# Product brief: split-core Hall current transmitter for DC cables

**Who needs it, and why**
- Crews at plating lines, battery plant and DC drives want cable current on their controllers.
- Cutting a 500 A cable to fit a meter means a shutdown. This unit closes round the cable.

**Measuring**
- 0 to 500 A DC in, 4 to 20 mA out into 500 ohm
- Within 1.5% of full scale at 25 °C, also with 40 N of cable drag
- Zero and span adjustable on site while wired, span by 10% each way
- 24 V DC supply (20 to 27 V), under 2 W

**Fits**
- One insulated 185 mm² cable, up to 22 mm outside diameter, on a 600 V system
- Panel with M3 holes 60 to 70 mm apart
- Control wires to 1.5 mm²; the unit comes off without undoing them
- Within 90 mm wide, 75 mm off the panel and 30 mm along the cable, terminals included, wires excluded
- Under 120 g

**Use**
- Closed cabinet, -20 to 60 °C, occasional condensation, other loaded cables alongside
- No damage from 100 N of cable drag away from the panel
- 2 kV AC for one minute, cable window to terminals
- Flame class V-0
- Nothing of the unit comes loose while a cable is laid in, and it stays open by itself

**Business**
- 20,000 a year
- Factory cost: 15 euros or less
- Maker: a plastics moulder with an electronics line
- No mould with more than two side slides; assembly by hand with bench jigs

The designer's answer:

## What the brief comes down to

The magnetic path must open for the cable and close to the same length every time. Cable drag is the main load: 100 N away from the panel, and 40 N while still reading correctly. Everything else must fit round a 22 mm cable.

## Design decisions

**1. Open loop, with no winding.** A closed-loop sensor cancels the cable's field with a coil. Even with 5,000 turns, 500 A needs 100 mA, and 24 V x 100 mA = 2.4 W breaks the 2 W limit. Wound on both halves, the coil would also need wires across the opening. Reading the field directly avoids both and saves the cost of the winding.

**2. Two sensors in two 3.3 mm gaps.** A split ring has two gaps anyway. The cable's flux crosses one sensor forward and the other backward, so their difference doubles the signal and cancels a uniform field from outside.
- Field at 500 A: 4π x 10⁻⁷ x 500 / 0.0066 m = 0.095 T. At 10 mV/mT, each sensor swings 0.95 V.
- Gaps of 1.5 mm would give 0.21 T, about the end of the sensor's linear range, and 1% of reading would be only 0.03 mm. Here it is 0.066 mm.
- The longer gap leaves room for a closed plastic wall on both halves, 0.9 mm at its thinnest, so the core's ends stay covered.

**3. A wound steel core, 6 x 6.5 mm in section.** Its end face covers the 5.2 x 3.4 mm sensor. With fringing, the steel should carry about 0.35 T, an estimate still to be tested. Ferrite saturates near 0.4 T and would have little reserve; grain-oriented steel has plenty. The two halves weigh about 33 g. Doubling the section would take the unit from about 97 g to 130 g, over the limit.

**4. Electronics between ring and panel.** The bore is 25 mm and the ring's housing 48 mm wide. Hinge and closing ear bring the width to 81.8 mm. A board beside the ring would add about 16 mm and pass 90 mm. Below the ring it costs height, which is available: the unit stands 65.5 mm off the panel. No wire crosses the hinge, because board and sensors all sit in the base.

**5. A screw closes the ring.** A snap latch needs play to click. With 0.1 mm at the ear, the two gaps open by 0.11 mm together, or 1.7% of reading, which is more than the whole error budget. An M3 screw at 0.4 N m clamps the flat ears with about 0.4 / (0.2 x 0.003) = 670 N.
- The screw has a 2.2 mm waist. Its thread cuts once through a 2.7 mm hole in the arch and is then captive. Undone, it draws back into a pocket.
- A wedge beside it levels the halves from up to 1.3 mm off.

**6. A shoulder screw as hinge.** A loose arch on two screws could be dropped. A moulded film hinge would crack in glass-filled plastic. The arch turns on a 3.98 mm shoulder parallel to the bore.
- The pivot hole is moulded off centre, by half its play and 0.2 mm more. The hinge-side faces meet first, and closing the ears springs lug and arm. This should hold the hinge side shut with about 33 N at the pivot.
- At 40 N of drag the hinge's share is 40 x 30.2 / 68.2 = 18 N. Creep can take a third of the preload, which leaves 22 N. With 0.12 mm the preload would start at 20 N, and the 13 N left wouldn't hold.
- An O-ring of 1.5 mm cord, squeezed to 1.25 mm under the arch's barrel, takes up end play and brakes the arch. Friction is estimated at 40 N mm against 13 N mm of weight.

**7. Resin in place of a lid.** A lid with a gasket needs a third mould and more hand work, which the 15 euro aim does not favour. Both housings open to the same side, so they are filled lying flat. Resin stops 0.8 mm below the rim and covers the core by 1 mm. Between bore and core there is about 2.5 mm of plastic and resin.

**8. Housings in PBT-GF30 V0.** Nylon takes up moisture and swells, and these walls set the magnetic gap. PBT stays steadier and comes in the flame class.

**9. Wires and adjustment on the open face.** A four-pole plug at 3.5 mm pitch lets the wires stay connected when the unit is removed. The floor of its socket is 0.8 mm above the resin. Three 25-turn trimmers set offset, zero and span; their screws reach 2.6 mm above the resin and stay clear of the plug. The top of the plug is 25.6 mm from the back.

**10. A foot with open slots.** The 3.2 mm slots take the whole range of hole spacings. Hinge and ear overhang them, so the screws need an L-key or must be turned from behind the panel.

## Making it

- **Base and arch:** injection moulded, drawn along the bore, with 0.5° of draft outside and 1° inside. The base needs two slides, one for split face and ear holes and one for sole and slots. The arch needs one.
- **Core halves:** strip wound to a ring, annealed, bonded, cut, ground on both ends together and phosphated. The design allows 1 mm lost from each half.
- **Board:** 1.2 mm FR4, with surface-mount parts underneath and leaded parts on top.
- **Resin:** epoxy, metered, poured and cured with the open side up.
- **Bought:** sensors with formed leads, trimmers, header and plug, screws, threaded inserts, O-ring and wave washer.

## Assembly

1. Heat-set both inserts in the base, the closing one from the underside so that its head backs up the knurl.
2. Solder sensors, header and trimmers to the board; lower it onto its posts.
3. Lower one core half clear of the sensors, push its ends against the ribs and glue it.
4. Glue the other half in the arch, its ends against the split wall.
5. Check the signal, then pour and cure both housings.
6. Lay the O-ring on the lug, set the arch on it, slightly open so that its wedge clears the ear, and tighten the hinge screw with thread locker.
7. Drive the closing screw, with its washer under the head, through the arch's ear; fit the plug.
8. Trim against a reference current and test the insulation.

## Check against the brief

- **Cable, 22 mm:** met; the bore is 25.0 mm at its narrowest.
- **Output, 500 ohm load, 20 to 27 V:** to be tested. 20 mA x 500 ohm = 10 V, which leaves 10 V at the lowest supply.
- **1.5% accuracy, also at 40 N drag:** to be tested, both new and after creep. The estimate is 1%, plus less than 0.2% at 40 N. Creep in the plastic will lower the hinge preload. It starts at 20 x 0.2 / 0.12 = 33 N, and with a third gone the 22 N left still exceed the hinge's 18 N. That leaves little for tolerance: hole, shoulder and split faces must together keep at least 0.16 mm of the 0.2 mm, which is still to be worked out for the mould. With 0.12 mm at the pivot, the hinge would then lift by 0.12 x (18 - 13) / 20 = 0.03 mm, which adds about 0.4% and makes up to 1.6%.
- **Zero and span on site:** access met; the 10% span range is to be tested.
- **Under 2 W:** to be tested; about 55 mA x 27 V = 1.5 W.
- **100 N drag:** to be tested. The hinge takes 44 N. Bending in its lug, just inside the root radius, is 44 x 10.1 / 16.6 = 27 MPa, and twist adds to that.
- **2 kV:** to be tested. The split has no gasket, so 0.9 mm of plastic is the thinnest barrier there.
- **Temperature, condensation, neighbouring cables:** to be tested. Drift is estimated at 0.03% per kelvin, so about 1.4% more error at -20 °C.
- **V-0:** not yet shown. The housings' grade must be rated V-0 at 0.8 mm, their thinnest wall, which is round the O-ring; the resin must be bought in that class and tested.
- **Size:** met, at 81.8 x 65.5 x 25.6 mm against 90 x 75 x 30 mm.
- **Under 120 g:** about 97 g by estimate; to be weighed.
- **M3 holes 60 to 70 mm apart:** met; the slots take screws from 2 x (27.6 + 1.5) = 58 mm apart and run out at the ends of the 77.6 mm foot.
- **Wires to 1.5 mm², left connected:** met by the plug, whose cages open to 1.9 x 1.75 = 3.3 mm².
- **Nothing loose:** to be tested. The closing screw is captive, but if it is pulled and turned on past its stop, its thread could find its way back out of the hole. If it does, the screw's waist needs a separate keeper.
- **Stays open:** to be tested.
- **Two slides a mould:** met, with two and one.
- **Hand assembly:** met; every step is bench work.
- **15 euros:** not costed; parts, moulding and hand work must be priced for 20,000 a year before release. Open loop, resin without a lid and only two housing moulds serve it.

Accepted trade-offs: the arch swings through a 77 mm radius, which needs free space. The potted electronics can't be repaired.

Not settled: open, the arch should bear only about 15 N sideways at its tip, and a heavy cable being laid in can push harder. The lug must be made stronger, or the buyer asked what push to expect.

design.py (build123d, millimetres) builds the pieces and their assembly, and ends with product, the parts list, where each made piece names the folder of its shop programs. Its other words: bodies: what moves as one, the first standing still; joins: how the copies of a body hold; joints: a tree, each at 0 in the pose drawn; after: joints that move first; holds_by: the pair that keeps a setting, or hand, or load; stops: copies that meet at the end of a range; order: each copy with the way it comes from, and how far; show: about six seconds of the product at work; stands: false if it is held, hung or bolted down; mounted: what a wall, door or bench holds; comes_out: pulls right out; in_place: wound, tied or threaded where it sits; carries: the load of its use; yearly: how many are made in a year; spec: the ratings, loads, sizes and flows of such a product; lead: screwed in along its way; tools: tool points with their payload.

FILE: design.py
"""Split-core Hall current transmitter: 0 to 500 A through the bore gives 4 to 20 mA.

It lies on its back. The bore is the z axis, and base and arch meet at y = 0.
"""
from functools import cache
from math import radians, tan

from build123d import *


# Both housings
BORE = 25
WIDTH = 48
DEPTH = 16
WALL = 2.2
BORE_WALL = 2
SPLIT_WALL = 0.9  # closed in both halves, so that no steel lies bare and no resin reaches the split face
FLOOR, FLOOR_R = 1.8, 0.6
DRAFT, ROOM_DRAFT = 0.5, 1
EDGE_R = 0.25
BORE_R, OUTER_R = BORE / 2, WIDTH / 2
ROOM_IN, ROOM_OUT = BORE_R + BORE_WALL, OUTER_R - WALL
LEAN = DEPTH * tan(radians(DRAFT))
RESIN_Z = DEPTH - 0.8  # level up to the walls, with no meniscus

# Base
SOLE_Y = -41.5
FOOT_L, FOOT_T, FOOT_R = 77.6, 5.1, 2.5
SLOT_W, SLOT_X = 3.2, 27.6  # open slots for M3 screws, turned with an L-key or from behind the panel
TRAY_Y = SOLE_Y + 2
TRAY_R = 0.9

# Hinge: the arch turns on a shoulder screw, which is tightened on its insert with 0.4 N m
PIVOT = (-38, 0)
BARREL_R, LUG_H = 4.6, 4.5
LUG_ROOT_R = 5
ARM_GAP, BARREL_GAP = 0.3, 0.1
INSERT_D, INSERT_L = 4, 4  # heat-set inserts M3, drawn at the size of their seats, without the knurl
SEAT_TAPER = 0.045  # a side, in the inserts' seats
SHOULDER_D, SHOULDER_L, PIVOT_HOLE = 3.98, DEPTH - INSERT_L, 4.15
PRELOAD = 0.2  # closing springs lug and arm by this much, and their 33 N hold the hinge side shut, also after creep
RING_BORE, RING_CORD = 4, 1.5  # O-ring under the barrel: it takes up the end play and brakes the arch
RECESS_D, RECESS_H = 7.4, 1.25  # its room, from the lug up

# Closure: a captive screw draws the ears together
EAR_X, EAR_R = 39.2, 4
BASE_EAR_T, ARCH_EAR_T = 4.2, 4.5
CLAMP_X, MID_Z = 30.2, DEPTH / 2
FLANGE_D, FLANGE_T, FLANGE_Y = 4.7, 0.3, LEAN / 2 - BASE_EAR_T  # the insert's head bears on the ear's underside
CLAMP_SEAT_Y, CLAMP_PITCH = ARCH_EAR_T - LEAN / 2, 0.5
WAIST_D, WAIST_L, CLAMP_THREAD_L = 2.2, 5, 3
KEEPER_HOLE = 2.7  # the thread cuts its way through this once, and is then captive
POCKET_D, POCKET_L = 3.4, 3.3  # the undone thread draws back into this
WASHER_BORE, WASHER_D, WASHER_T = 3.2, 7, 0.5  # DIN 137 M3, pressed flat
CLAMP_OUT = POCKET_L - (CLAMP_SEAT_Y + WASHER_T - WAIST_L)  # the screw's travel
PEG_X, PEG_L, PEG_ROOT, PEG_TIP, PEG_H = 35.2, 2, 3.6, 1.2, 2  # a wedge that levels the halves from 1.3 off
PEG_PLAY, PEG_END_PLAY = 0.1, 0.4
OPEN_ANGLE = 232.4  # the arch meets the foot

# Magnetic circuit: one wound ring, cut in two; each gap is both split walls and a sensor's room, 3.3 in all
CORE_IN, CORE_OUT, CORE_H = 15.1, 21.1, 6.5
CORE_CUT = 1  # lost from each half by cutting and grinding
CORE_Z = 7.7  # clear of the sensors' solder joints
CORE_PLAY = 0.35  # to the posts' lips: the core goes down clear of the sensors and is pushed to its stops
SEAT_T, SEAT_ANGLES = 1.2, (35, 90, 145)  # ribs under the arch's core
ARCH_CORE_Y = SPLIT_WALL + (DEPTH - CORE_Z) * tan(radians(ROOM_DRAFT))  # its ends bear on the split wall
STOP_Y, STOP_W, STOP_GAP = -2.25, 2, 4.5  # ribs on which the ends of the base's core bear
CORE_CENTRE = (0, CORE_CUT + STOP_Y)
HALL_X = (CORE_IN + CORE_OUT) / 2
HALL_W, HALL_T, HALL_H = 5.2, 1, 3.4  # flat four-lead SIP
HALL_Z, HALL_PLAY = CORE_Z + (CORE_H - HALL_H) / 2, 0.1  # free of core, ribs and wall
HALL_PITCH, HALL_PIN_Y = 1.27, -4.3
HALL_LEAD_W, HALL_LEAD_T = 0.4, 0.2
HALLS = [(-HALL_X, HALL_PIN_Y), (HALL_X, HALL_PIN_Y)]

# Board and the posts that carry it and the core
BOARD_Z, BOARD_T, BOARD_PLAY = 5.4, 1.2, 0.6
BOARD_TOP = BOARD_Z + BOARD_T
POST_D, POST_PIN_D, POST_LIP, POST_HOLE = 4.6, 3.2, 2, 3.7
POSTS = [Vector(CORE_CENTRE) + Vector(CORE_OUT, 0).rotate(Axis.Z, -a) for a in SEAT_ANGLES]
REST_D, RESTS = 2.4, [(-19.2, -36.7), (10, -36.7)]
PIN_L = 3  # leads below a part's seat
HALL_DRILL, TRIMMER_DRILL, HEADER_DRILL = 0.7, 0.8, 1.2

# Surface-mount parts under the board: each package's size over its leads, and each part's x, y and angle
PACKAGES = {
    "0603": ((1.7, 0.9, 0.9), {
        "C4": (HALL_X + 0.8, -7.4, 180), "C5": (0.8 - HALL_X, -7.4, 180), "C6": (10.9, -27.4, 90), "C7": (15.9, -36.4, 0),
        "C2": (-2.8, -35.6, 180), "R2": (9.4, -20.2, 90), "R3": (11.3, -20.2, 90), "R4": (3.7, -20.2, 90),
        "R5": (5.6, -20.2, 90), "R6": (7.5, -20.2, 90), "R7": (16.6, -20.2, 90), "R8": (18.5, -20.2, 90),
        "R9": (14.7, -31.4, 180), "R10": (10.9, -32.2, 90), "R11": (6.9, -35.4, 90), "R12": (0.6, -35.4, 90),
        "R13": (0.7, -31.4, 90), "R15": (-4.3, -29, 90), "R16": (0.6, -26.4, 90), "C8": (4, -22.5, 180)}),
    "0805": ((2.1, 1.4, 1.4), {"C3": (-15.8, -18.1, 270), "L1": (-10.7, -31.9, 90)}),
    "1206": ((3.3, 1.7, 1.7), {
        "F1": (-15.6, -31.8, 90), "R1": (-18.7, -24.9, 90), "C1": (-18.7, -20, 90), "R14": (-1.3, -30.6, 90)}),
    "SOD-123F": ((3.7, 1.9, 1.2), {"D1": (-15.6, -27, 270), "D4": (-15.9, -22.3, 90), "D5": (-13, -31.9, 90)}),
    "SMA": ((5.3, 2.8, 2.3), {"D2": (-18.7, -30.9, 270), "D3": (-6.1, -32.4, 180)}),
    "SOT-23": ((2.6, 3, 1.3), {"Q1": (3.7, -35.4, 0), "Q3": (-2.6, -26.1, 0)}),
    "SOT-223": ((7.2, 6.7, 1.9), {"Q2": (-9.7, -25.8, 0)}),
    "TO-252": ((11.4, 6.7, 2.5), {"U1": (-8.3, -18.5, 180)}),
    "SOIC-14": ((6.2, 8.8, 1.8), {"U4": (5.6, -27.9, 0)}),
}

# Trimmers: 3/8 inch square, 25 turns, top adjust
TRIMMER_L, TRIMMER_W, TRIMMER_H, TRIMMER_PITCH = 9.5, 4.8, 10, 2.54
TRIMMER_X, TRIMMER_Y, TRIMMER_STEP = 15.9, -33.9, 4.9
TRIMMERS = [(TRIMMER_X, TRIMMER_Y + i * TRIMMER_STEP) for i in range(3)]
TRIMMER_FOOT, TRIMMER_RECESS = 0.75, 0.55
WORM_AT, WORM_D, WORM_H = (-3, 1.2), 1.7, 1.2
WORM_NECK, WORM_SEAT, TRIMMER_LEAD = 1.3, 2, 0.5

# Pluggable terminal: four poles at 3.5 mm, keyed, on a header for potting with its pins moulded in; catches left off
POLES, POLE_PITCH = 4, 3.5
TERMINAL = (-11.2, -35.4)
TERMINAL_L, HEADER_W, HEADER_H = POLES * POLE_PITCH, 4.2, 13.2
WELL_Z = RESIN_Z + 0.8  # the floor of the header's well stays above the resin
HEADER_PIN, SOCKET, CONTACT_SET = 0.8, 1.4, 0.3  # pin and socket stand back from their mouths
NOSE, NOSE_R, NOSE_PLAY, KEY_T = 2.6, 0.9, 0.05, 0.8
SCALLOP_R, SCALLOP_H = 3, 0.4
PLUG_W, PLUG_H = 8.6, 5.8
ENTRY_L, ENTRY_W, ENTRY_H = 2.8, 3.4, 1.5
CAGE_L, CAGE_W, CAGE_H, CAGE_WALL = 2.6, 3, 3.4, 0.35
CAGE_Z = PLUG_H - ENTRY_H - CAGE_H / 2
SEAM_W, SEAM_H, FLAP_Y = 0.12, 0.3, ENTRY_W / 2 + 0.4
CATCH_L, CATCH_H, CATCH_Z = 2.2, 0.6, PLUG_H - 0.9
PLUG_SCREW_D = 2.6
PLUG_Z = BOARD_TOP + HEADER_H
NOSE_L = PLUG_Z - WELL_Z - 0.2

ON_Z = (Align.CENTER, Align.CENTER, Align.MIN)
UNDER_Z = (Align.CENTER, Align.CENTER, Align.MAX)


def rect(x0, x1, y0, y1):
    return Pos((x0 + x1) / 2, (y0 + y1) / 2) * Face.make_rect(abs(x1 - x0), abs(y1 - y0))


def poles(y=0, z=0):
    return Locations(*[((i - (POLES - 1) / 2) * POLE_PITCH, y, z) for i in range(POLES)])


def drafted(outline, height, square_at=(), angle=DRAFT):
    """A prism that narrows toward the rim. Faces at the y of square_at are formed by slides and stay square."""
    with BuildPart(mode=Mode.PRIVATE) as prism:
        extrude(outline, height, dir=(0, 0, 1))
        sides = prism.faces().filter_by(Plane.XY, reverse=True)
        draft(sides.filter_by(lambda f: all(abs(f.center().Y - y) > 0.01 for y in square_at)), Plane.XY, angle)
    return prism.part


def drafted_down(outline, height, square_at=(), angle=DRAFT):
    """The same, narrowing from the rim toward the back."""
    return mirror(drafted(outline, height, square_at, angle), Plane.XY.offset(DEPTH / 2), mode=Mode.PRIVATE)


def room(outline):
    """The hollow of a housing, from its rim down to its floor."""
    with BuildPart(mode=Mode.PRIVATE) as hollow:
        add(drafted_down(outline, DEPTH - FLOOR, angle=ROOM_DRAFT))
        fillet(hollow.faces().sort_by(Axis.Z)[0].edges(), FLOOR_R)
    return hollow.part


def tray_outline(inset=0, split_y=-SPLIT_WALL):
    """The base's room, seen from its open side."""
    with BuildSketch(mode=Mode.PRIVATE) as outline:
        add(rect(inset - ROOM_OUT, ROOM_OUT - inset, TRAY_Y + inset, split_y - inset))
        Circle(ROOM_IN + inset, mode=Mode.SUBTRACT)
        fillet(outline.vertices(), TRAY_R)
    return outline.sketch


def trough_outline():
    """The arch's room, seen from its open side."""
    with BuildSketch(mode=Mode.PRIVATE) as outline:
        Circle(ROOM_OUT)
        Circle(ROOM_IN, mode=Mode.SUBTRACT)
        add(rect(-WIDTH, WIDTH, -WIDTH, SPLIT_WALL), mode=Mode.SUBTRACT)
    return outline.sketch


def hinge_outline(y0, y1):
    """The round end on the pivot and its bar, for the arch's arm and the base's lug."""
    with BuildSketch(mode=Mode.PRIVATE) as outline:
        add(rect(PIVOT[0], -ROOM_OUT, y0, y1))
        with Locations(PIVOT):
            Circle(BARREL_R)
    return outline.sketch


def mounting_slots():
    ends = [rect(side * SLOT_X, side * (FOOT_L / 2 + 1), MID_Z - SLOT_W / 2, MID_Z + SLOT_W / 2) for side in (-1, 1)]
    return [Plane.XZ.offset(-SOLE_Y - FOOT_T) * drafted(end, FOOT_T, angle=-DRAFT) for end in ends]


def peg(play=0, end_play=0):
    """The wedge on the arch's ear or, with play, its socket."""
    with BuildPart(mode=Mode.PRIVATE) as wedge:
        for depth in (0, PEG_H + 2 * play):
            with BuildSketch(Plane.XZ.offset(depth)), Locations((PEG_X, MID_Z)):
                Rectangle(PEG_L + 2 * end_play - 0.1 * depth, PEG_ROOT + 2 * play - (PEG_ROOT - PEG_TIP) * depth / PEG_H)
        loft()
    return wedge.part


def base_ear_holes():
    """The seat of the insert and the socket of the peg."""
    with BuildPart(Plane.XZ, mode=Mode.PRIVATE) as seat:
        with Locations((CLAMP_X, MID_Z)):
            Cone(INSERT_D / 2, INSERT_D / 2 - SEAT_TAPER, BASE_EAR_T, align=ON_Z)
    return seat.part + peg(PEG_PLAY, PEG_END_PLAY)


def arch_ear_hole():
    """The pocket for the closing screw's thread, and the hole that keeps the screw by its waist."""
    with BuildPart(Plane.XZ, mode=Mode.PRIVATE) as hole:
        with Locations((CLAMP_X, MID_Z)):
            Cone(POCKET_D / 2, POCKET_D / 2 + LEAN / 2, POCKET_L, align=UNDER_Z)
            Cylinder(KEEPER_HOLE / 2, ARCH_EAR_T, align=UNDER_Z)
    return hole.part


def core_stops():
    """A rib on each side of each sensor's leads. They set the gap, and the sensor stands free above them."""
    foot_y = STOP_Y - (CORE_Z - FLOOR) * tan(radians(ROOM_DRAFT))
    with BuildPart(mode=Mode.PRIVATE) as ribs:
        with BuildSketch(Plane.XY.offset(FLOOR)):
            with GridLocations(2 * HALL_X, 0, 2, 1), GridLocations(STOP_GAP + STOP_W, 0, 2, 1):
                add(rect(-STOP_W / 2, STOP_W / 2, foot_y, -SPLIT_WALL / 2))
        extrude(amount=HALL_Z - HALL_PLAY - FLOOR, taper=ROOM_DRAFT)
    return ribs.part


def nose_outline(play=0):
    """The plug's noses, round in front. A web joins their backs, so the plug enters neither turned round nor a pole off."""
    span = (POLES - 1) * POLE_PITCH / 2
    with BuildSketch(mode=Mode.PRIVATE) as outline:
        with poles():
            Rectangle(NOSE + 2 * play, NOSE + 2 * play)
        fillet(outline.vertices().group_by(Axis.Y)[0], NOSE_R + play)
        add(rect(-span, span, NOSE / 2 - KEY_T - play, NOSE / 2 + play))
    return outline.sketch


def core_posts():
    """Pins that pass through the board; each has a seat and a lip for the core."""
    with BuildPart(mode=Mode.PRIVATE) as posts:
        with BuildSketch(Plane.XY.offset(BOARD_Z)):
            with Locations(*POSTS):
                Circle(POST_PIN_D / 2)
        extrude(amount=CORE_Z + POST_LIP - BOARD_Z, taper=ROOM_DRAFT)
        with Locations((*CORE_CENTRE, CORE_Z)):
            Cone(CORE_OUT + CORE_PLAY, CORE_OUT + CORE_PLAY + 0.1, POST_LIP, align=ON_Z, mode=Mode.SUBTRACT)
    return posts.part


@cache
def make_base():
    with BuildSketch() as plan:
        add(rect(-OUTER_R, OUTER_R, SOLE_Y, 0))
        add(rect(-FOOT_L / 2, FOOT_L / 2, SOLE_Y, SOLE_Y + FOOT_T))
        fillet(plan.vertices().filter_by(lambda v: abs(v.X) > SLOT_X and v.Y > SOLE_Y + 1), FOOT_R)
        add(rect(0, EAR_X, -BASE_EAR_T, 0))
        fillet(plan.vertices().sort_by_distance((EAR_X, -BASE_EAR_T))[0], EAR_R)
        Circle(BORE_R, mode=Mode.SUBTRACT)
    with BuildSketch() as lug:
        add(hinge_outline(-BARREL_R, 0))
        add(rect(-OUTER_R + LEAN, -ROOM_OUT, -2 * (BARREL_R + LUG_ROOT_R), 0))
        fillet(lug.vertices().sort_by_distance((-OUTER_R, -BARREL_R))[0], LUG_ROOT_R)
    with BuildPart() as base:
        add(drafted(plan.sketch, DEPTH, square_at=(0, SOLE_Y)))
        fillet(base.faces().sort_by(Axis.Z)[-1].edges(), EDGE_R)
        add(drafted(lug.sketch, LUG_H))
        add(room(tray_outline()), mode=Mode.SUBTRACT)
        add(mounting_slots(), mode=Mode.SUBTRACT)
        add(base_ear_holes(), mode=Mode.SUBTRACT)
        with Locations(PIVOT):
            Cone(INSERT_D / 2 - SEAT_TAPER, INSERT_D / 2, LUG_H, align=ON_Z, mode=Mode.SUBTRACT)

        # Posts under the board
        with BuildSketch(Plane.XY.offset(FLOOR)):
            with Locations(*POSTS):
                Circle(POST_D / 2)
            with Locations(*RESTS):
                Circle(REST_D / 2)
        extrude(amount=BOARD_Z - FLOOR, taper=ROOM_DRAFT)
        add(core_posts())
        add(core_stops())
    return base.part


@cache
def make_arch(preload=0):
    """As it sits when shut, with the shoulder hard on the near side of its hole. It is moulded with that hole PRELOAD further off."""
    with BuildSketch() as plan:
        Circle(OUTER_R)
        add(rect(-WIDTH, WIDTH, -WIDTH, 0), mode=Mode.SUBTRACT)
        add(rect(0, EAR_X, 0, ARCH_EAR_T))
        fillet(plan.vertices().sort_by_distance((EAR_X, ARCH_EAR_T))[0], EAR_R)
    with BuildPart() as arch:
        add(drafted_down(plan.sketch, DEPTH, square_at=(0,)))
        add(drafted_down(hinge_outline(ARM_GAP, BARREL_R), DEPTH - LUG_H - BARREL_GAP))
        Cone(BORE_R, BORE_R + LEAN, DEPTH, align=ON_Z, mode=Mode.SUBTRACT)
        fillet(arch.faces().sort_by(Axis.Z)[-1].edges(), EDGE_R)
        add(room(trough_outline()), mode=Mode.SUBTRACT)
        with Locations((*PIVOT, LUG_H)):
            Cylinder(RECESS_D / 2, RECESS_H, align=ON_Z, mode=Mode.SUBTRACT)
            with Locations((0, (PIVOT_HOLE - SHOULDER_D) / 2 + preload, RECESS_H)):
                Cone(PIVOT_HOLE / 2, PIVOT_HOLE / 2 + LEAN, DEPTH, align=ON_Z, mode=Mode.SUBTRACT)

        # Seats of the core
        with BuildSketch(Plane.XY.offset(FLOOR)):
            for angle in SEAT_ANGLES:
                add(Rot(Z=angle) * rect(ROOM_IN - 0.5, ROOM_OUT + 0.5, -SEAT_T / 2, SEAT_T / 2))
        extrude(amount=CORE_Z - FLOOR, taper=ROOM_DRAFT)

        add(arch_ear_hole(), mode=Mode.SUBTRACT)
        add(peg())
    return arch.part


@cache
def make_core(stock=0):
    """Half of a wound ring, with its ground ends at y = 0."""
    with BuildPart() as core:
        with BuildSketch():
            with Locations((0, -CORE_CUT)):
                Circle(CORE_OUT)
                Circle(CORE_IN, mode=Mode.SUBTRACT)
            split(bisect_by=Plane.ZX.offset(-stock))
        extrude(amount=CORE_H)
    return core.part


@cache
def make_board(leads=True):
    outline = tray_outline(BOARD_PLAY, STOP_Y)
    with BuildPart() as board:
        with BuildSketch():
            add(outline)
            with Locations(*POSTS):
                Circle(POST_HOLE / 2, mode=Mode.SUBTRACT)
            rows = [(HALLS, 4, HALL_PITCH, HALL_DRILL), (TRIMMERS, 3, TRIMMER_PITCH, TRIMMER_DRILL),
                    ([TERMINAL], POLES, POLE_PITCH, HEADER_DRILL)]
            for places, count, pitch, drill in rows if leads else []:
                with Locations(*places), GridLocations(pitch, 0, count, 1):
                    Circle(drill / 2, mode=Mode.SUBTRACT)
        extrude(amount=BOARD_T)
    return board.part


@cache
def make_hall_sensor():
    """Stands on the board; its leads are stepped so that its body lies in the gap."""
    lead_y, body_z = STOP_Y + HALL_PLAY + HALL_T / 2 - HALL_PIN_Y, HALL_Z - BOARD_TOP
    with BuildPart() as sensor:
        with Locations((0, lead_y, body_z)):
            Box(HALL_W, HALL_T, HALL_H, align=ON_Z)
        with GridLocations(HALL_PITCH, 0, 4, 1):
            Box(HALL_LEAD_W, HALL_LEAD_T, PIN_L, align=UNDER_Z)
            with Locations((0, lead_y / 2)):
                Box(HALL_LEAD_W, lead_y + HALL_LEAD_T, HALL_LEAD_T, align=ON_Z)
            with Locations((0, lead_y)):
                Box(HALL_LEAD_W, HALL_LEAD_T, body_z, align=ON_Z)
    return sensor.part


@cache
def make_trimmer():
    with BuildPart() as case:
        Box(TRIMMER_L, TRIMMER_W, TRIMMER_H, align=ON_Z)
        with Locations((0, -TRIMMER_W / 2)):  # recessed lid, between two feet
            Box(TRIMMER_L - 2 * TRIMMER_FOOT, 2 * TRIMMER_RECESS, TRIMMER_H, align=ON_Z, mode=Mode.SUBTRACT)
        with Locations((*WORM_AT, TRIMMER_H)):
            Cylinder(WORM_NECK / 2, WORM_SEAT, align=UNDER_Z, mode=Mode.SUBTRACT)
        with GridLocations(TRIMMER_PITCH, 0, 3, 1):
            Cylinder(TRIMMER_LEAD / 2, PIN_L, align=UNDER_Z)
    return case.part


@cache
def make_trimmer_screw():
    with BuildPart() as worm:
        Cylinder(WORM_D / 2, WORM_H, align=ON_Z)
        chamfer(worm.edges().sort_by(Axis.Z)[-1], 0.1)
        Cylinder(WORM_NECK / 2 - 0.03, WORM_SEAT, align=UNDER_Z)
        with Locations((0, 0, WORM_H)):
            Box(0.3, WORM_D, 0.5, rotation=(0, 0, 25), align=UNDER_Z, mode=Mode.SUBTRACT)
    return worm.part


@cache
def make_header():
    with BuildPart() as header:
        Box(TERMINAL_L, HEADER_W, HEADER_H, align=ON_Z)
        with BuildSketch(Plane.XY.offset(WELL_Z - BOARD_TOP)):
            add(nose_outline(NOSE_PLAY))
        extrude(amount=PLUG_Z - WELL_Z, mode=Mode.SUBTRACT)
        with poles():
            Box(HEADER_PIN, HEADER_PIN, HEADER_H, align=ON_Z, mode=Mode.SUBTRACT)
        with poles(-HEADER_W / 2, HEADER_H + SCALLOP_R - SCALLOP_H):
            Cylinder(SCALLOP_R, 0.8, rotation=(90, 0, 0), mode=Mode.SUBTRACT)
    return header.part


@cache
def make_header_pin():
    with BuildPart() as pin:
        with Locations((0, 0, -PIN_L)):
            Box(HEADER_PIN, HEADER_PIN, PIN_L + HEADER_H - CONTACT_SET, align=ON_Z)
        chamfer(pin.faces().sort_by(Axis.Z)[-1].edges(), 0.2)
    return pin.part


@cache
def make_plug():
    front, back = -HEADER_W / 2, PLUG_W - HEADER_W / 2
    with BuildPart() as plug:
        with BuildSketch():
            add(rect(-TERMINAL_L / 2, TERMINAL_L / 2, front, back))
        extrude(amount=PLUG_H)
        chamfer(plug.edges().group_by(Axis.Z)[0], 0.2)
        extrude(nose_outline(), NOSE_L, dir=(0, 0, -1))
        with poles(z=CAGE_Z):
            Box(SOCKET, SOCKET, CAGE_Z + NOSE_L, align=UNDER_Z, mode=Mode.SUBTRACT)

        # Wire entries, rooms of the cages, screw holes
        with BuildSketch(Plane.XY.offset(PLUG_H)):
            with poles():
                Rectangle(ENTRY_L, ENTRY_W)
        extrude(amount=ENTRY_H, dir=(0, 0, -1), taper=5, mode=Mode.SUBTRACT)
        with poles(z=PLUG_H - ENTRY_H):
            Box(CAGE_L, CAGE_W, CAGE_H, align=UNDER_Z, mode=Mode.SUBTRACT)
        with poles(z=CAGE_Z), Locations(Rot(X=-90)):
            Cylinder(PLUG_SCREW_D / 2, back, align=ON_Z, mode=Mode.SUBTRACT)

        # Seams of the cover and its flaps, and the recesses of its catches
        with BuildSketch(Plane.XY.offset(PLUG_H)):
            for inset, mode in ((SEAM_W, Mode.ADD), (2 * SEAM_W, Mode.SUBTRACT)):
                add(rect(inset - TERMINAL_L / 2, TERMINAL_L / 2 - inset, front + SEAM_W, back - inset), mode=mode)
            add(rect(SEAM_W - TERMINAL_L / 2, TERMINAL_L / 2 - SEAM_W, FLAP_Y, FLAP_Y + SEAM_W))
            with GridLocations(POLE_PITCH, 0, POLES - 1, 1):
                add(rect(-SEAM_W / 2, SEAM_W / 2, FLAP_Y, back - 1))
        extrude(amount=-SEAM_H, mode=Mode.SUBTRACT)
        with poles(front, CATCH_Z):
            Box(CATCH_L, 2 * SEAM_W, CATCH_H, mode=Mode.SUBTRACT)
    return plug.part


@cache
def make_plug_clamp():
    """One pole of the plug: the cage, its slotted screw, which faces the bore, and the socket that grips the pin."""
    screw_l = PLUG_W - HEADER_W / 2 - CAGE_W / 2 - 0.6
    with BuildPart() as clamp:
        Box(CAGE_L, CAGE_W, CAGE_H)
        Box(SOCKET, SOCKET, CAGE_Z + NOSE_L - CONTACT_SET, align=UNDER_Z)
        with Locations((0, 0, CAGE_WALL)):
            Box(CAGE_L - 2 * CAGE_WALL, CAGE_W - 2 * CAGE_WALL, CAGE_H, mode=Mode.SUBTRACT)
        with Locations((0, 0, -CAGE_Z)):
            Box(HEADER_PIN - 0.04, HEADER_PIN + 0.1, NOSE_L, align=UNDER_Z, mode=Mode.SUBTRACT)
        with Locations((0, CAGE_W / 2 - 0.7)):  # contact bar
            Box(CAGE_L, 0.4, CAGE_H)
        with Locations(Plane.ZX.offset(CAGE_W / 2)):
            Cylinder(PLUG_SCREW_D / 2 - 0.05, screw_l, align=ON_Z)
        with Locations((0, CAGE_W / 2 + screw_l)):
            Box(0.4, 1.2, PLUG_SCREW_D, mode=Mode.SUBTRACT)
    return clamp.part


def make_button_screw(plain_d, plain_l, thread_l, d=3, head_d=5.7, head_h=1.65, key=2):
    """An ISO 7380 M3 head, a plain shoulder or waist, and a threaded end."""
    length = plain_l + thread_l
    with BuildPart() as screw:
        with BuildSketch(Plane.XZ):
            with BuildLine():
                rim, crown = (head_d / 2, 0.15 * head_h), (0.75 * key, head_h)
                Polyline(crown, (0, 0.45 * head_h), (0, -length), (0.4 * d, -length), (d / 2, 0.12 * d - length),
                         (d / 2, -plain_l), (plain_d / 2, -plain_l), (plain_d / 2, 0), (head_d / 2, 0), rim)
                RadiusArc(crown, rim, 0.55 * head_d)
            make_face()
        revolve(axis=Axis.Z)
        with BuildSketch(Plane.XY.offset(head_h)):
            RegularPolygon(key / 2, 6, major_radius=False)
        extrude(amount=-0.7 * head_h, mode=Mode.SUBTRACT)
    return screw.part


def make_insert(headed=False, d=3):
    with BuildPart() as insert:
        Cylinder(INSERT_D / 2, INSERT_L, align=UNDER_Z)
        Hole(d / 2)
        if headed:
            Cylinder(FLANGE_D / 2, FLANGE_T, align=ON_Z)
            Cone(d / 2, INSERT_D / 2, FLANGE_T, align=ON_Z, mode=Mode.SUBTRACT)
    return insert.part


def make_friction_ring():
    with BuildPart() as ring:
        Torus((RING_BORE + RING_CORD) / 2, RING_CORD / 2)
    return ring.part


def make_wave_washer():
    with BuildPart() as washer:
        Cylinder(WASHER_D / 2, WASHER_T, align=ON_Z)
        Hole(WASHER_BORE / 2)
    return washer.part


BOARD_AT = Pos(Z=BOARD_Z)
BASE_CORE_AT = Pos(0, STOP_Y, CORE_Z) * Rot(Z=180)
ARCH_CORE_AT = Pos(0, ARCH_CORE_Y, CORE_Z)
HALLS_AT = [Pos(x, y, BOARD_TOP) for x, y in HALLS]
TRIMMERS_AT = [Pos(x, y, BOARD_TOP) for x, y in TRIMMERS]
WORMS_AT = [at * Pos(*WORM_AT, TRIMMER_H) for at in TRIMMERS_AT]
HEADER_AT = Pos(*TERMINAL, BOARD_TOP)
PLUG_AT = Pos(*TERMINAL, PLUG_Z)
CLAMP_AT = Pos(CLAMP_X, 0, MID_Z) * Rot(X=-90)


def potting(hollow, potted):
    """The resin in a room, round what is potted in it."""
    with BuildPart() as resin:
        add(hollow)
        split(bisect_by=Plane.XY.offset(RESIN_Z), keep=Keep.BOTTOM)
        for piece in potted:
            add(piece, mode=Mode.SUBTRACT)
    return resin.solids().sort_by(SortBy.VOLUME)[-1]


@cache
def make_base_potting():
    parts = [Pos(x, y, BOARD_Z) * Rot(Z=angle) * Box(*size, align=UNDER_Z)
             for size, places in PACKAGES.values() for x, y, angle in places.values()]
    return potting(room(tray_outline()), [
        make_base(), BASE_CORE_AT * make_core(), BOARD_AT * make_board(leads=False), parts, HEADER_AT * make_header(),
        [HEADER_AT * at * make_header_pin() for at in poles()],
        [at * make_hall_sensor() for at in HALLS_AT], [at * make_trimmer() for at in TRIMMERS_AT]])


@cache
def make_arch_potting():
    return potting(room(trough_outline()), [make_arch(), ARCH_CORE_AT * make_core()])


if __name__ == "__main__":
    assembly = Compound(children=[
        Pos() * make_base(),  # Base-1
        Pos() * make_arch(),  # Arch-1
        BASE_CORE_AT * make_core(),  # Core-1
        ARCH_CORE_AT * make_core(),  # Core-2
        BOARD_AT * make_board(),  # Board-1
        *[at * make_hall_sensor() for at in HALLS_AT],  # Hall sensor
        *[at * make_trimmer() for at in TRIMMERS_AT],  # Trimmer
        *[at * make_trimmer_screw() for at in WORMS_AT],  # Trimmer screw
        HEADER_AT * make_header(),  # Header-1
        *[HEADER_AT * at * make_header_pin() for at in poles()],  # Header pin
        PLUG_AT * make_plug(),  # Plug-1
        *[PLUG_AT * at * make_plug_clamp() for at in poles(z=CAGE_Z)],  # Plug clamp
        Pos() * make_base_potting(),  # Base potting-1
        Pos() * make_arch_potting(),  # Arch potting-1
        Pos(*PIVOT, INSERT_L) * make_insert(),  # Hinge insert-1
        Pos(*PIVOT, LUG_H + RECESS_H / 2) * make_friction_ring(),  # Friction ring-1
        Pos(*PIVOT, DEPTH) * make_button_screw(SHOULDER_D, SHOULDER_L, INSERT_L),  # Hinge screw-1
        CLAMP_AT * Pos(Z=FLANGE_Y) * Rot(X=180) * make_insert(headed=True),  # Closing insert-1
        CLAMP_AT * Pos(Z=CLAMP_SEAT_Y) * make_wave_washer(),  # Wave washer-1
        CLAMP_AT * Pos(Z=CLAMP_SEAT_Y + WASHER_T) * make_button_screw(WAIST_D, WAIST_L, CLAMP_THREAD_L),  # Closing screw-1
    ])

BLUE, GREEN = "#2f7de1 plastic", "#55bd62 plastic"
TRIMMER = "cermet trimmer, 3/8 inch square, top adjust, 5 kohm 0.5 W, 25 turns"
HEADER = "pluggable terminal header, upright, keyed, sealed for potting, 4 poles, 3.5 mm, 300 V 8 A"
PLUG = "pluggable screw terminal plug, keyed, 4 poles, 3.5 mm, 300 V 8 A"
PLUG_COPIES = ["Plug-1", *[f"Plug clamp-{i + 1}" for i in range(POLES)]]
HEADER_PINS = [f"Header pin-{i + 1}" for i in range(POLES)]
LEADED = [*HEADER_PINS, "Hall sensor-1", "Hall sensor-2", "Trimmer-1", "Trimmer-2", "Trimmer-3"]
TRIMS = ("span", "zero", "offset")
UP, UNDONE = [0, 0, 1], round(360 * CLAMP_OUT / CLAMP_PITCH)


def m3_thread(start, length, male=True):
    return [{"male": male, "d": 3, "pitch": CLAMP_PITCH, "from": [0, 0, -start], "to": [0, 0, -start - length]}]


product = {
    "name": "Split-core Hall current transmitter",
    "yearly": 20000,
    "pieces": {
        "Base": {"folder": "base", "material": "PBT-GF30 V0", "finish": BLUE},
        "Arch": {"folder": "arch", "material": "PBT-GF30 V0", "finish": BLUE},
        "Core": {"folder": "core", "material": "grain-oriented electrical steel", "finish": "steel"},
        "Board": {"folder": "board", "material": "FR4", "finish": "green plastic"},
        "Base potting": {"folder": "base_potting", "material": "cast epoxy", "finish": "#1b1b1d plastic"},
        "Arch potting": {"folder": "arch_potting", "material": "cast epoxy", "finish": "#1b1b1d plastic"},
        "Hall sensor": {"bought": "linear Hall sensor A1366KT 10 mV/mT, 5 V 10 mA, with preformed leads",
                        "finish": "black plastic", "grams": 0.1},
        "Trimmer": {"bought": TRIMMER, "finish": BLUE, "grams": 0.9},
        "Trimmer screw": {"bought": TRIMMER, "finish": "brass", "material": "brass C360", "grams": 0.04},
        "Header": {"bought": HEADER, "finish": GREEN, "material": "PA6 V0", "grams": 0.8},
        "Header pin": {"bought": HEADER, "finish": "tin", "material": "brass C260", "grams": 0.08},
        "Plug": {"bought": PLUG, "finish": GREEN, "material": "PA6 V0", "grams": 0.6},
        "Plug clamp": {"bought": PLUG, "finish": "nickel", "material": "phosphor bronze", "grams": 0.4},
        "Hinge insert": {"bought": "INSERT M3x4"},
        "Friction ring": {"bought": "ORING 4x1.5", "material": "rubber EPDM", "finish": "black rubber"},
        "Hinge screw": {"bought": "button head shoulder screw 4 x 12, M3, A2", "material": "stainless steel 304",
                        "finish": "stainless steel", "grams": 1.6, "threads": m3_thread(SHOULDER_L, INSERT_L)},
        "Closing insert": {"bought": "headed heat-set insert M3 x 4, blackened", "material": "brass C360",
                           "finish": "blackened steel", "grams": 0.2, "threads": m3_thread(0, INSERT_L, male=False)},
        "Wave washer": {"bought": "DIN137 M3", "finish": "stainless steel"},
        "Closing screw": {"bought": "captive button head screw M3 x 8, waisted, A2", "material": "stainless steel 304",
                          "finish": "stainless steel", "grams": 0.5, "threads": m3_thread(WAIST_L, CLAMP_THREAD_L)},
    },
    "bodies": {
        "base": ["Base-1"],
        "arch": ["Arch-1", "Core-2", "Arch potting-1", "Wave washer-1"],
        "closing screw": ["Closing screw-1"],
        "plug": PLUG_COPIES,
        **{name: [f"Trimmer screw-{i}"] for i, name in enumerate(TRIMS, 1)},
    },
    "joins": [
        # Both inserts are knurled and pressed in hot, so that the plastic flows round them
        ["Hinge insert-1", "Base-1", "press"],
        ["Closing insert-1", "Base-1", "press"],
        ["Hinge screw-1", "Hinge insert-1", "glue"],  # dry thread locker; the shoulder is tightened on the insert
        *[[copy, "Board-1", "solder"] for copy in LEADED],
        *[[copy, "Base potting-1", "glue"] for copy in ("Base-1", "Board-1", "Core-1")],
        *[[copy, "Arch potting-1", "glue"] for copy in ("Arch-1", "Core-2")],
        ["Core-1", "Base-1", "glue"],
        ["Core-2", "Arch-1", "glue"],
    ],
    "joints": [
        {"name": "open", "type": "hinge", "on": "base", "moves": "arch", "at": [*PIVOT, LUG_H], "axis": UP,
         "range": [0, OPEN_ANGLE], "after": {"undo": UNDONE}, "holds_by": ["Friction ring-1", "Arch-1"]},
        # The screw is captive in the arch and swings with it; its thread runs in the base's insert
        {"name": "undo", "type": "screw", "on": "arch", "moves": "closing screw", "at": [CLAMP_X, 0, MID_Z], "axis": [0, 1, 0],
         "pitch": CLAMP_PITCH, "range": [0, UNDONE]},
        {"name": "unplug", "type": "slide", "on": "base", "moves": "plug", "at": [*TERMINAL, PLUG_Z], "axis": UP,
         "range": [0, NOSE_L + 3], "comes_out": True, "holds_by": ["Plug clamp-1", "Header pin-1"]},
        # A trimmer sets over 25 turns; past either end its clutch slips and the screw turns on
        *[{"name": name, "type": "hinge", "on": "base", "moves": name, "at": list(at.position), "axis": UP,
           "holds_by": [f"Trimmer screw-{i}", f"Trimmer-{i}"]} for i, (name, at) in enumerate(zip(TRIMS, WORMS_AT), 1)],
    ],
    "stops": [
        {"joint": "open", "at": 0, "between": ["Arch-1", "Base-1"]},
        {"joint": "open", "at": OPEN_ANGLE, "between": ["Arch-1", "Base-1"]},
        {"joint": "undo", "at": 0, "between": ["Closing screw-1", "Wave washer-1"]},
        {"joint": "undo", "at": UNDONE, "between": ["Closing screw-1", "Arch-1"]},
        {"joint": "unplug", "at": 0, "between": ["Plug-1", "Header-1"]},
    ],
    "order": [
        {"put": ["Base-1"]},
        {"put": ["Hinge insert-1"], "from": UP, "travel": 8},
        {"put": ["Closing insert-1"], "from": [0, -1, 0], "travel": 8},
        {"group": "board", "steps": [
            {"put": ["Board-1"]},
            {"put": ["Hall sensor-1", "Hall sensor-2"], "from": UP, "travel": 8},
            {"put": ["Header-1", *HEADER_PINS], "from": UP, "travel": 8},
            *[{"put": [f"Trimmer-{i}", f"Trimmer screw-{i}"], "from": UP, "travel": 16} for i in (1, 2, 3)]]},
        {"put": ["@board"], "from": UP, "travel": 20},
        {"put": ["Core-1"], "path": [[0, -CORE_PLAY / 2, 0], [0, 0, 20]]},
        {"put": ["Base potting-1"], "in_place": "poured"},
        {"group": "arch", "steps": [
            {"put": ["Arch-1"]},
            {"put": ["Core-2"], "from": UP, "travel": 12},
            {"put": ["Arch potting-1"], "in_place": "poured"}]},
        {"put": ["Friction ring-1"], "from": UP, "travel": 5},
        {"put": ["@arch"], "path": [[0, PEG_H + 0.5, 0], [0, 0, 20]]},
        {"put": ["Hinge screw-1"], "from": UP, "travel": 20},
        {"put": ["Wave washer-1"], "from": [0, 1, 0], "travel": 5},
        {"put": ["Closing screw-1"], "from": [0, 1, 0], "travel": 12, "lead": CLAMP_PITCH, "at": [CLAMP_X, 0, MID_Z]},
        {"put": PLUG_COPIES, "from": UP, "travel": 10},
    ],
    "show": [
        {"move": {"undo": UNDONE}, "seconds": 1},
        {"move": {"open": 120}, "seconds": 1.5},
        {"move": {"open": 0}, "seconds": 1.5},
        {"move": {"undo": 0}, "seconds": 1},
        {"move": {"zero": 360, "span": -360}, "seconds": 1},
    ],
    "carries": [{"on": ["Arch-1"], "newtons": 100, "way": [0, 1, 0]}],  # the cable pulls on the shut arch
    "stands": False,
    "mounted": ["Base-1"],  # in use the foot is screwed to a panel
    "spec": {  # volts and watts are the supply's; amps, hz, ka and bil_kv are those of the insulated cable in the bore (600 V)
        "volts": 24, "amps": 500, "hz": 0, "ka": 10, "bil_kv": 6, "watts": 1.3, "watts_lost": 1.1, "cooling": "AN",
        "ip": 20, "grams": 97, "loads": [{"joint": "undo", "newton_metres": 0.4}],
        "mates": [["Base-1", "slotted panel foot"], ["Base-1", "round cable window"], ["Plug-1", "wire entries"]],
        # Unplugged, with the arch open and both foot screws out, it slides along the panel; the cable is then lifted out
        "swap": {"pull": UP, "grip": "Base-1", "release": "closing screw and both foot screws", "live": False, "tools": True},
    },
}
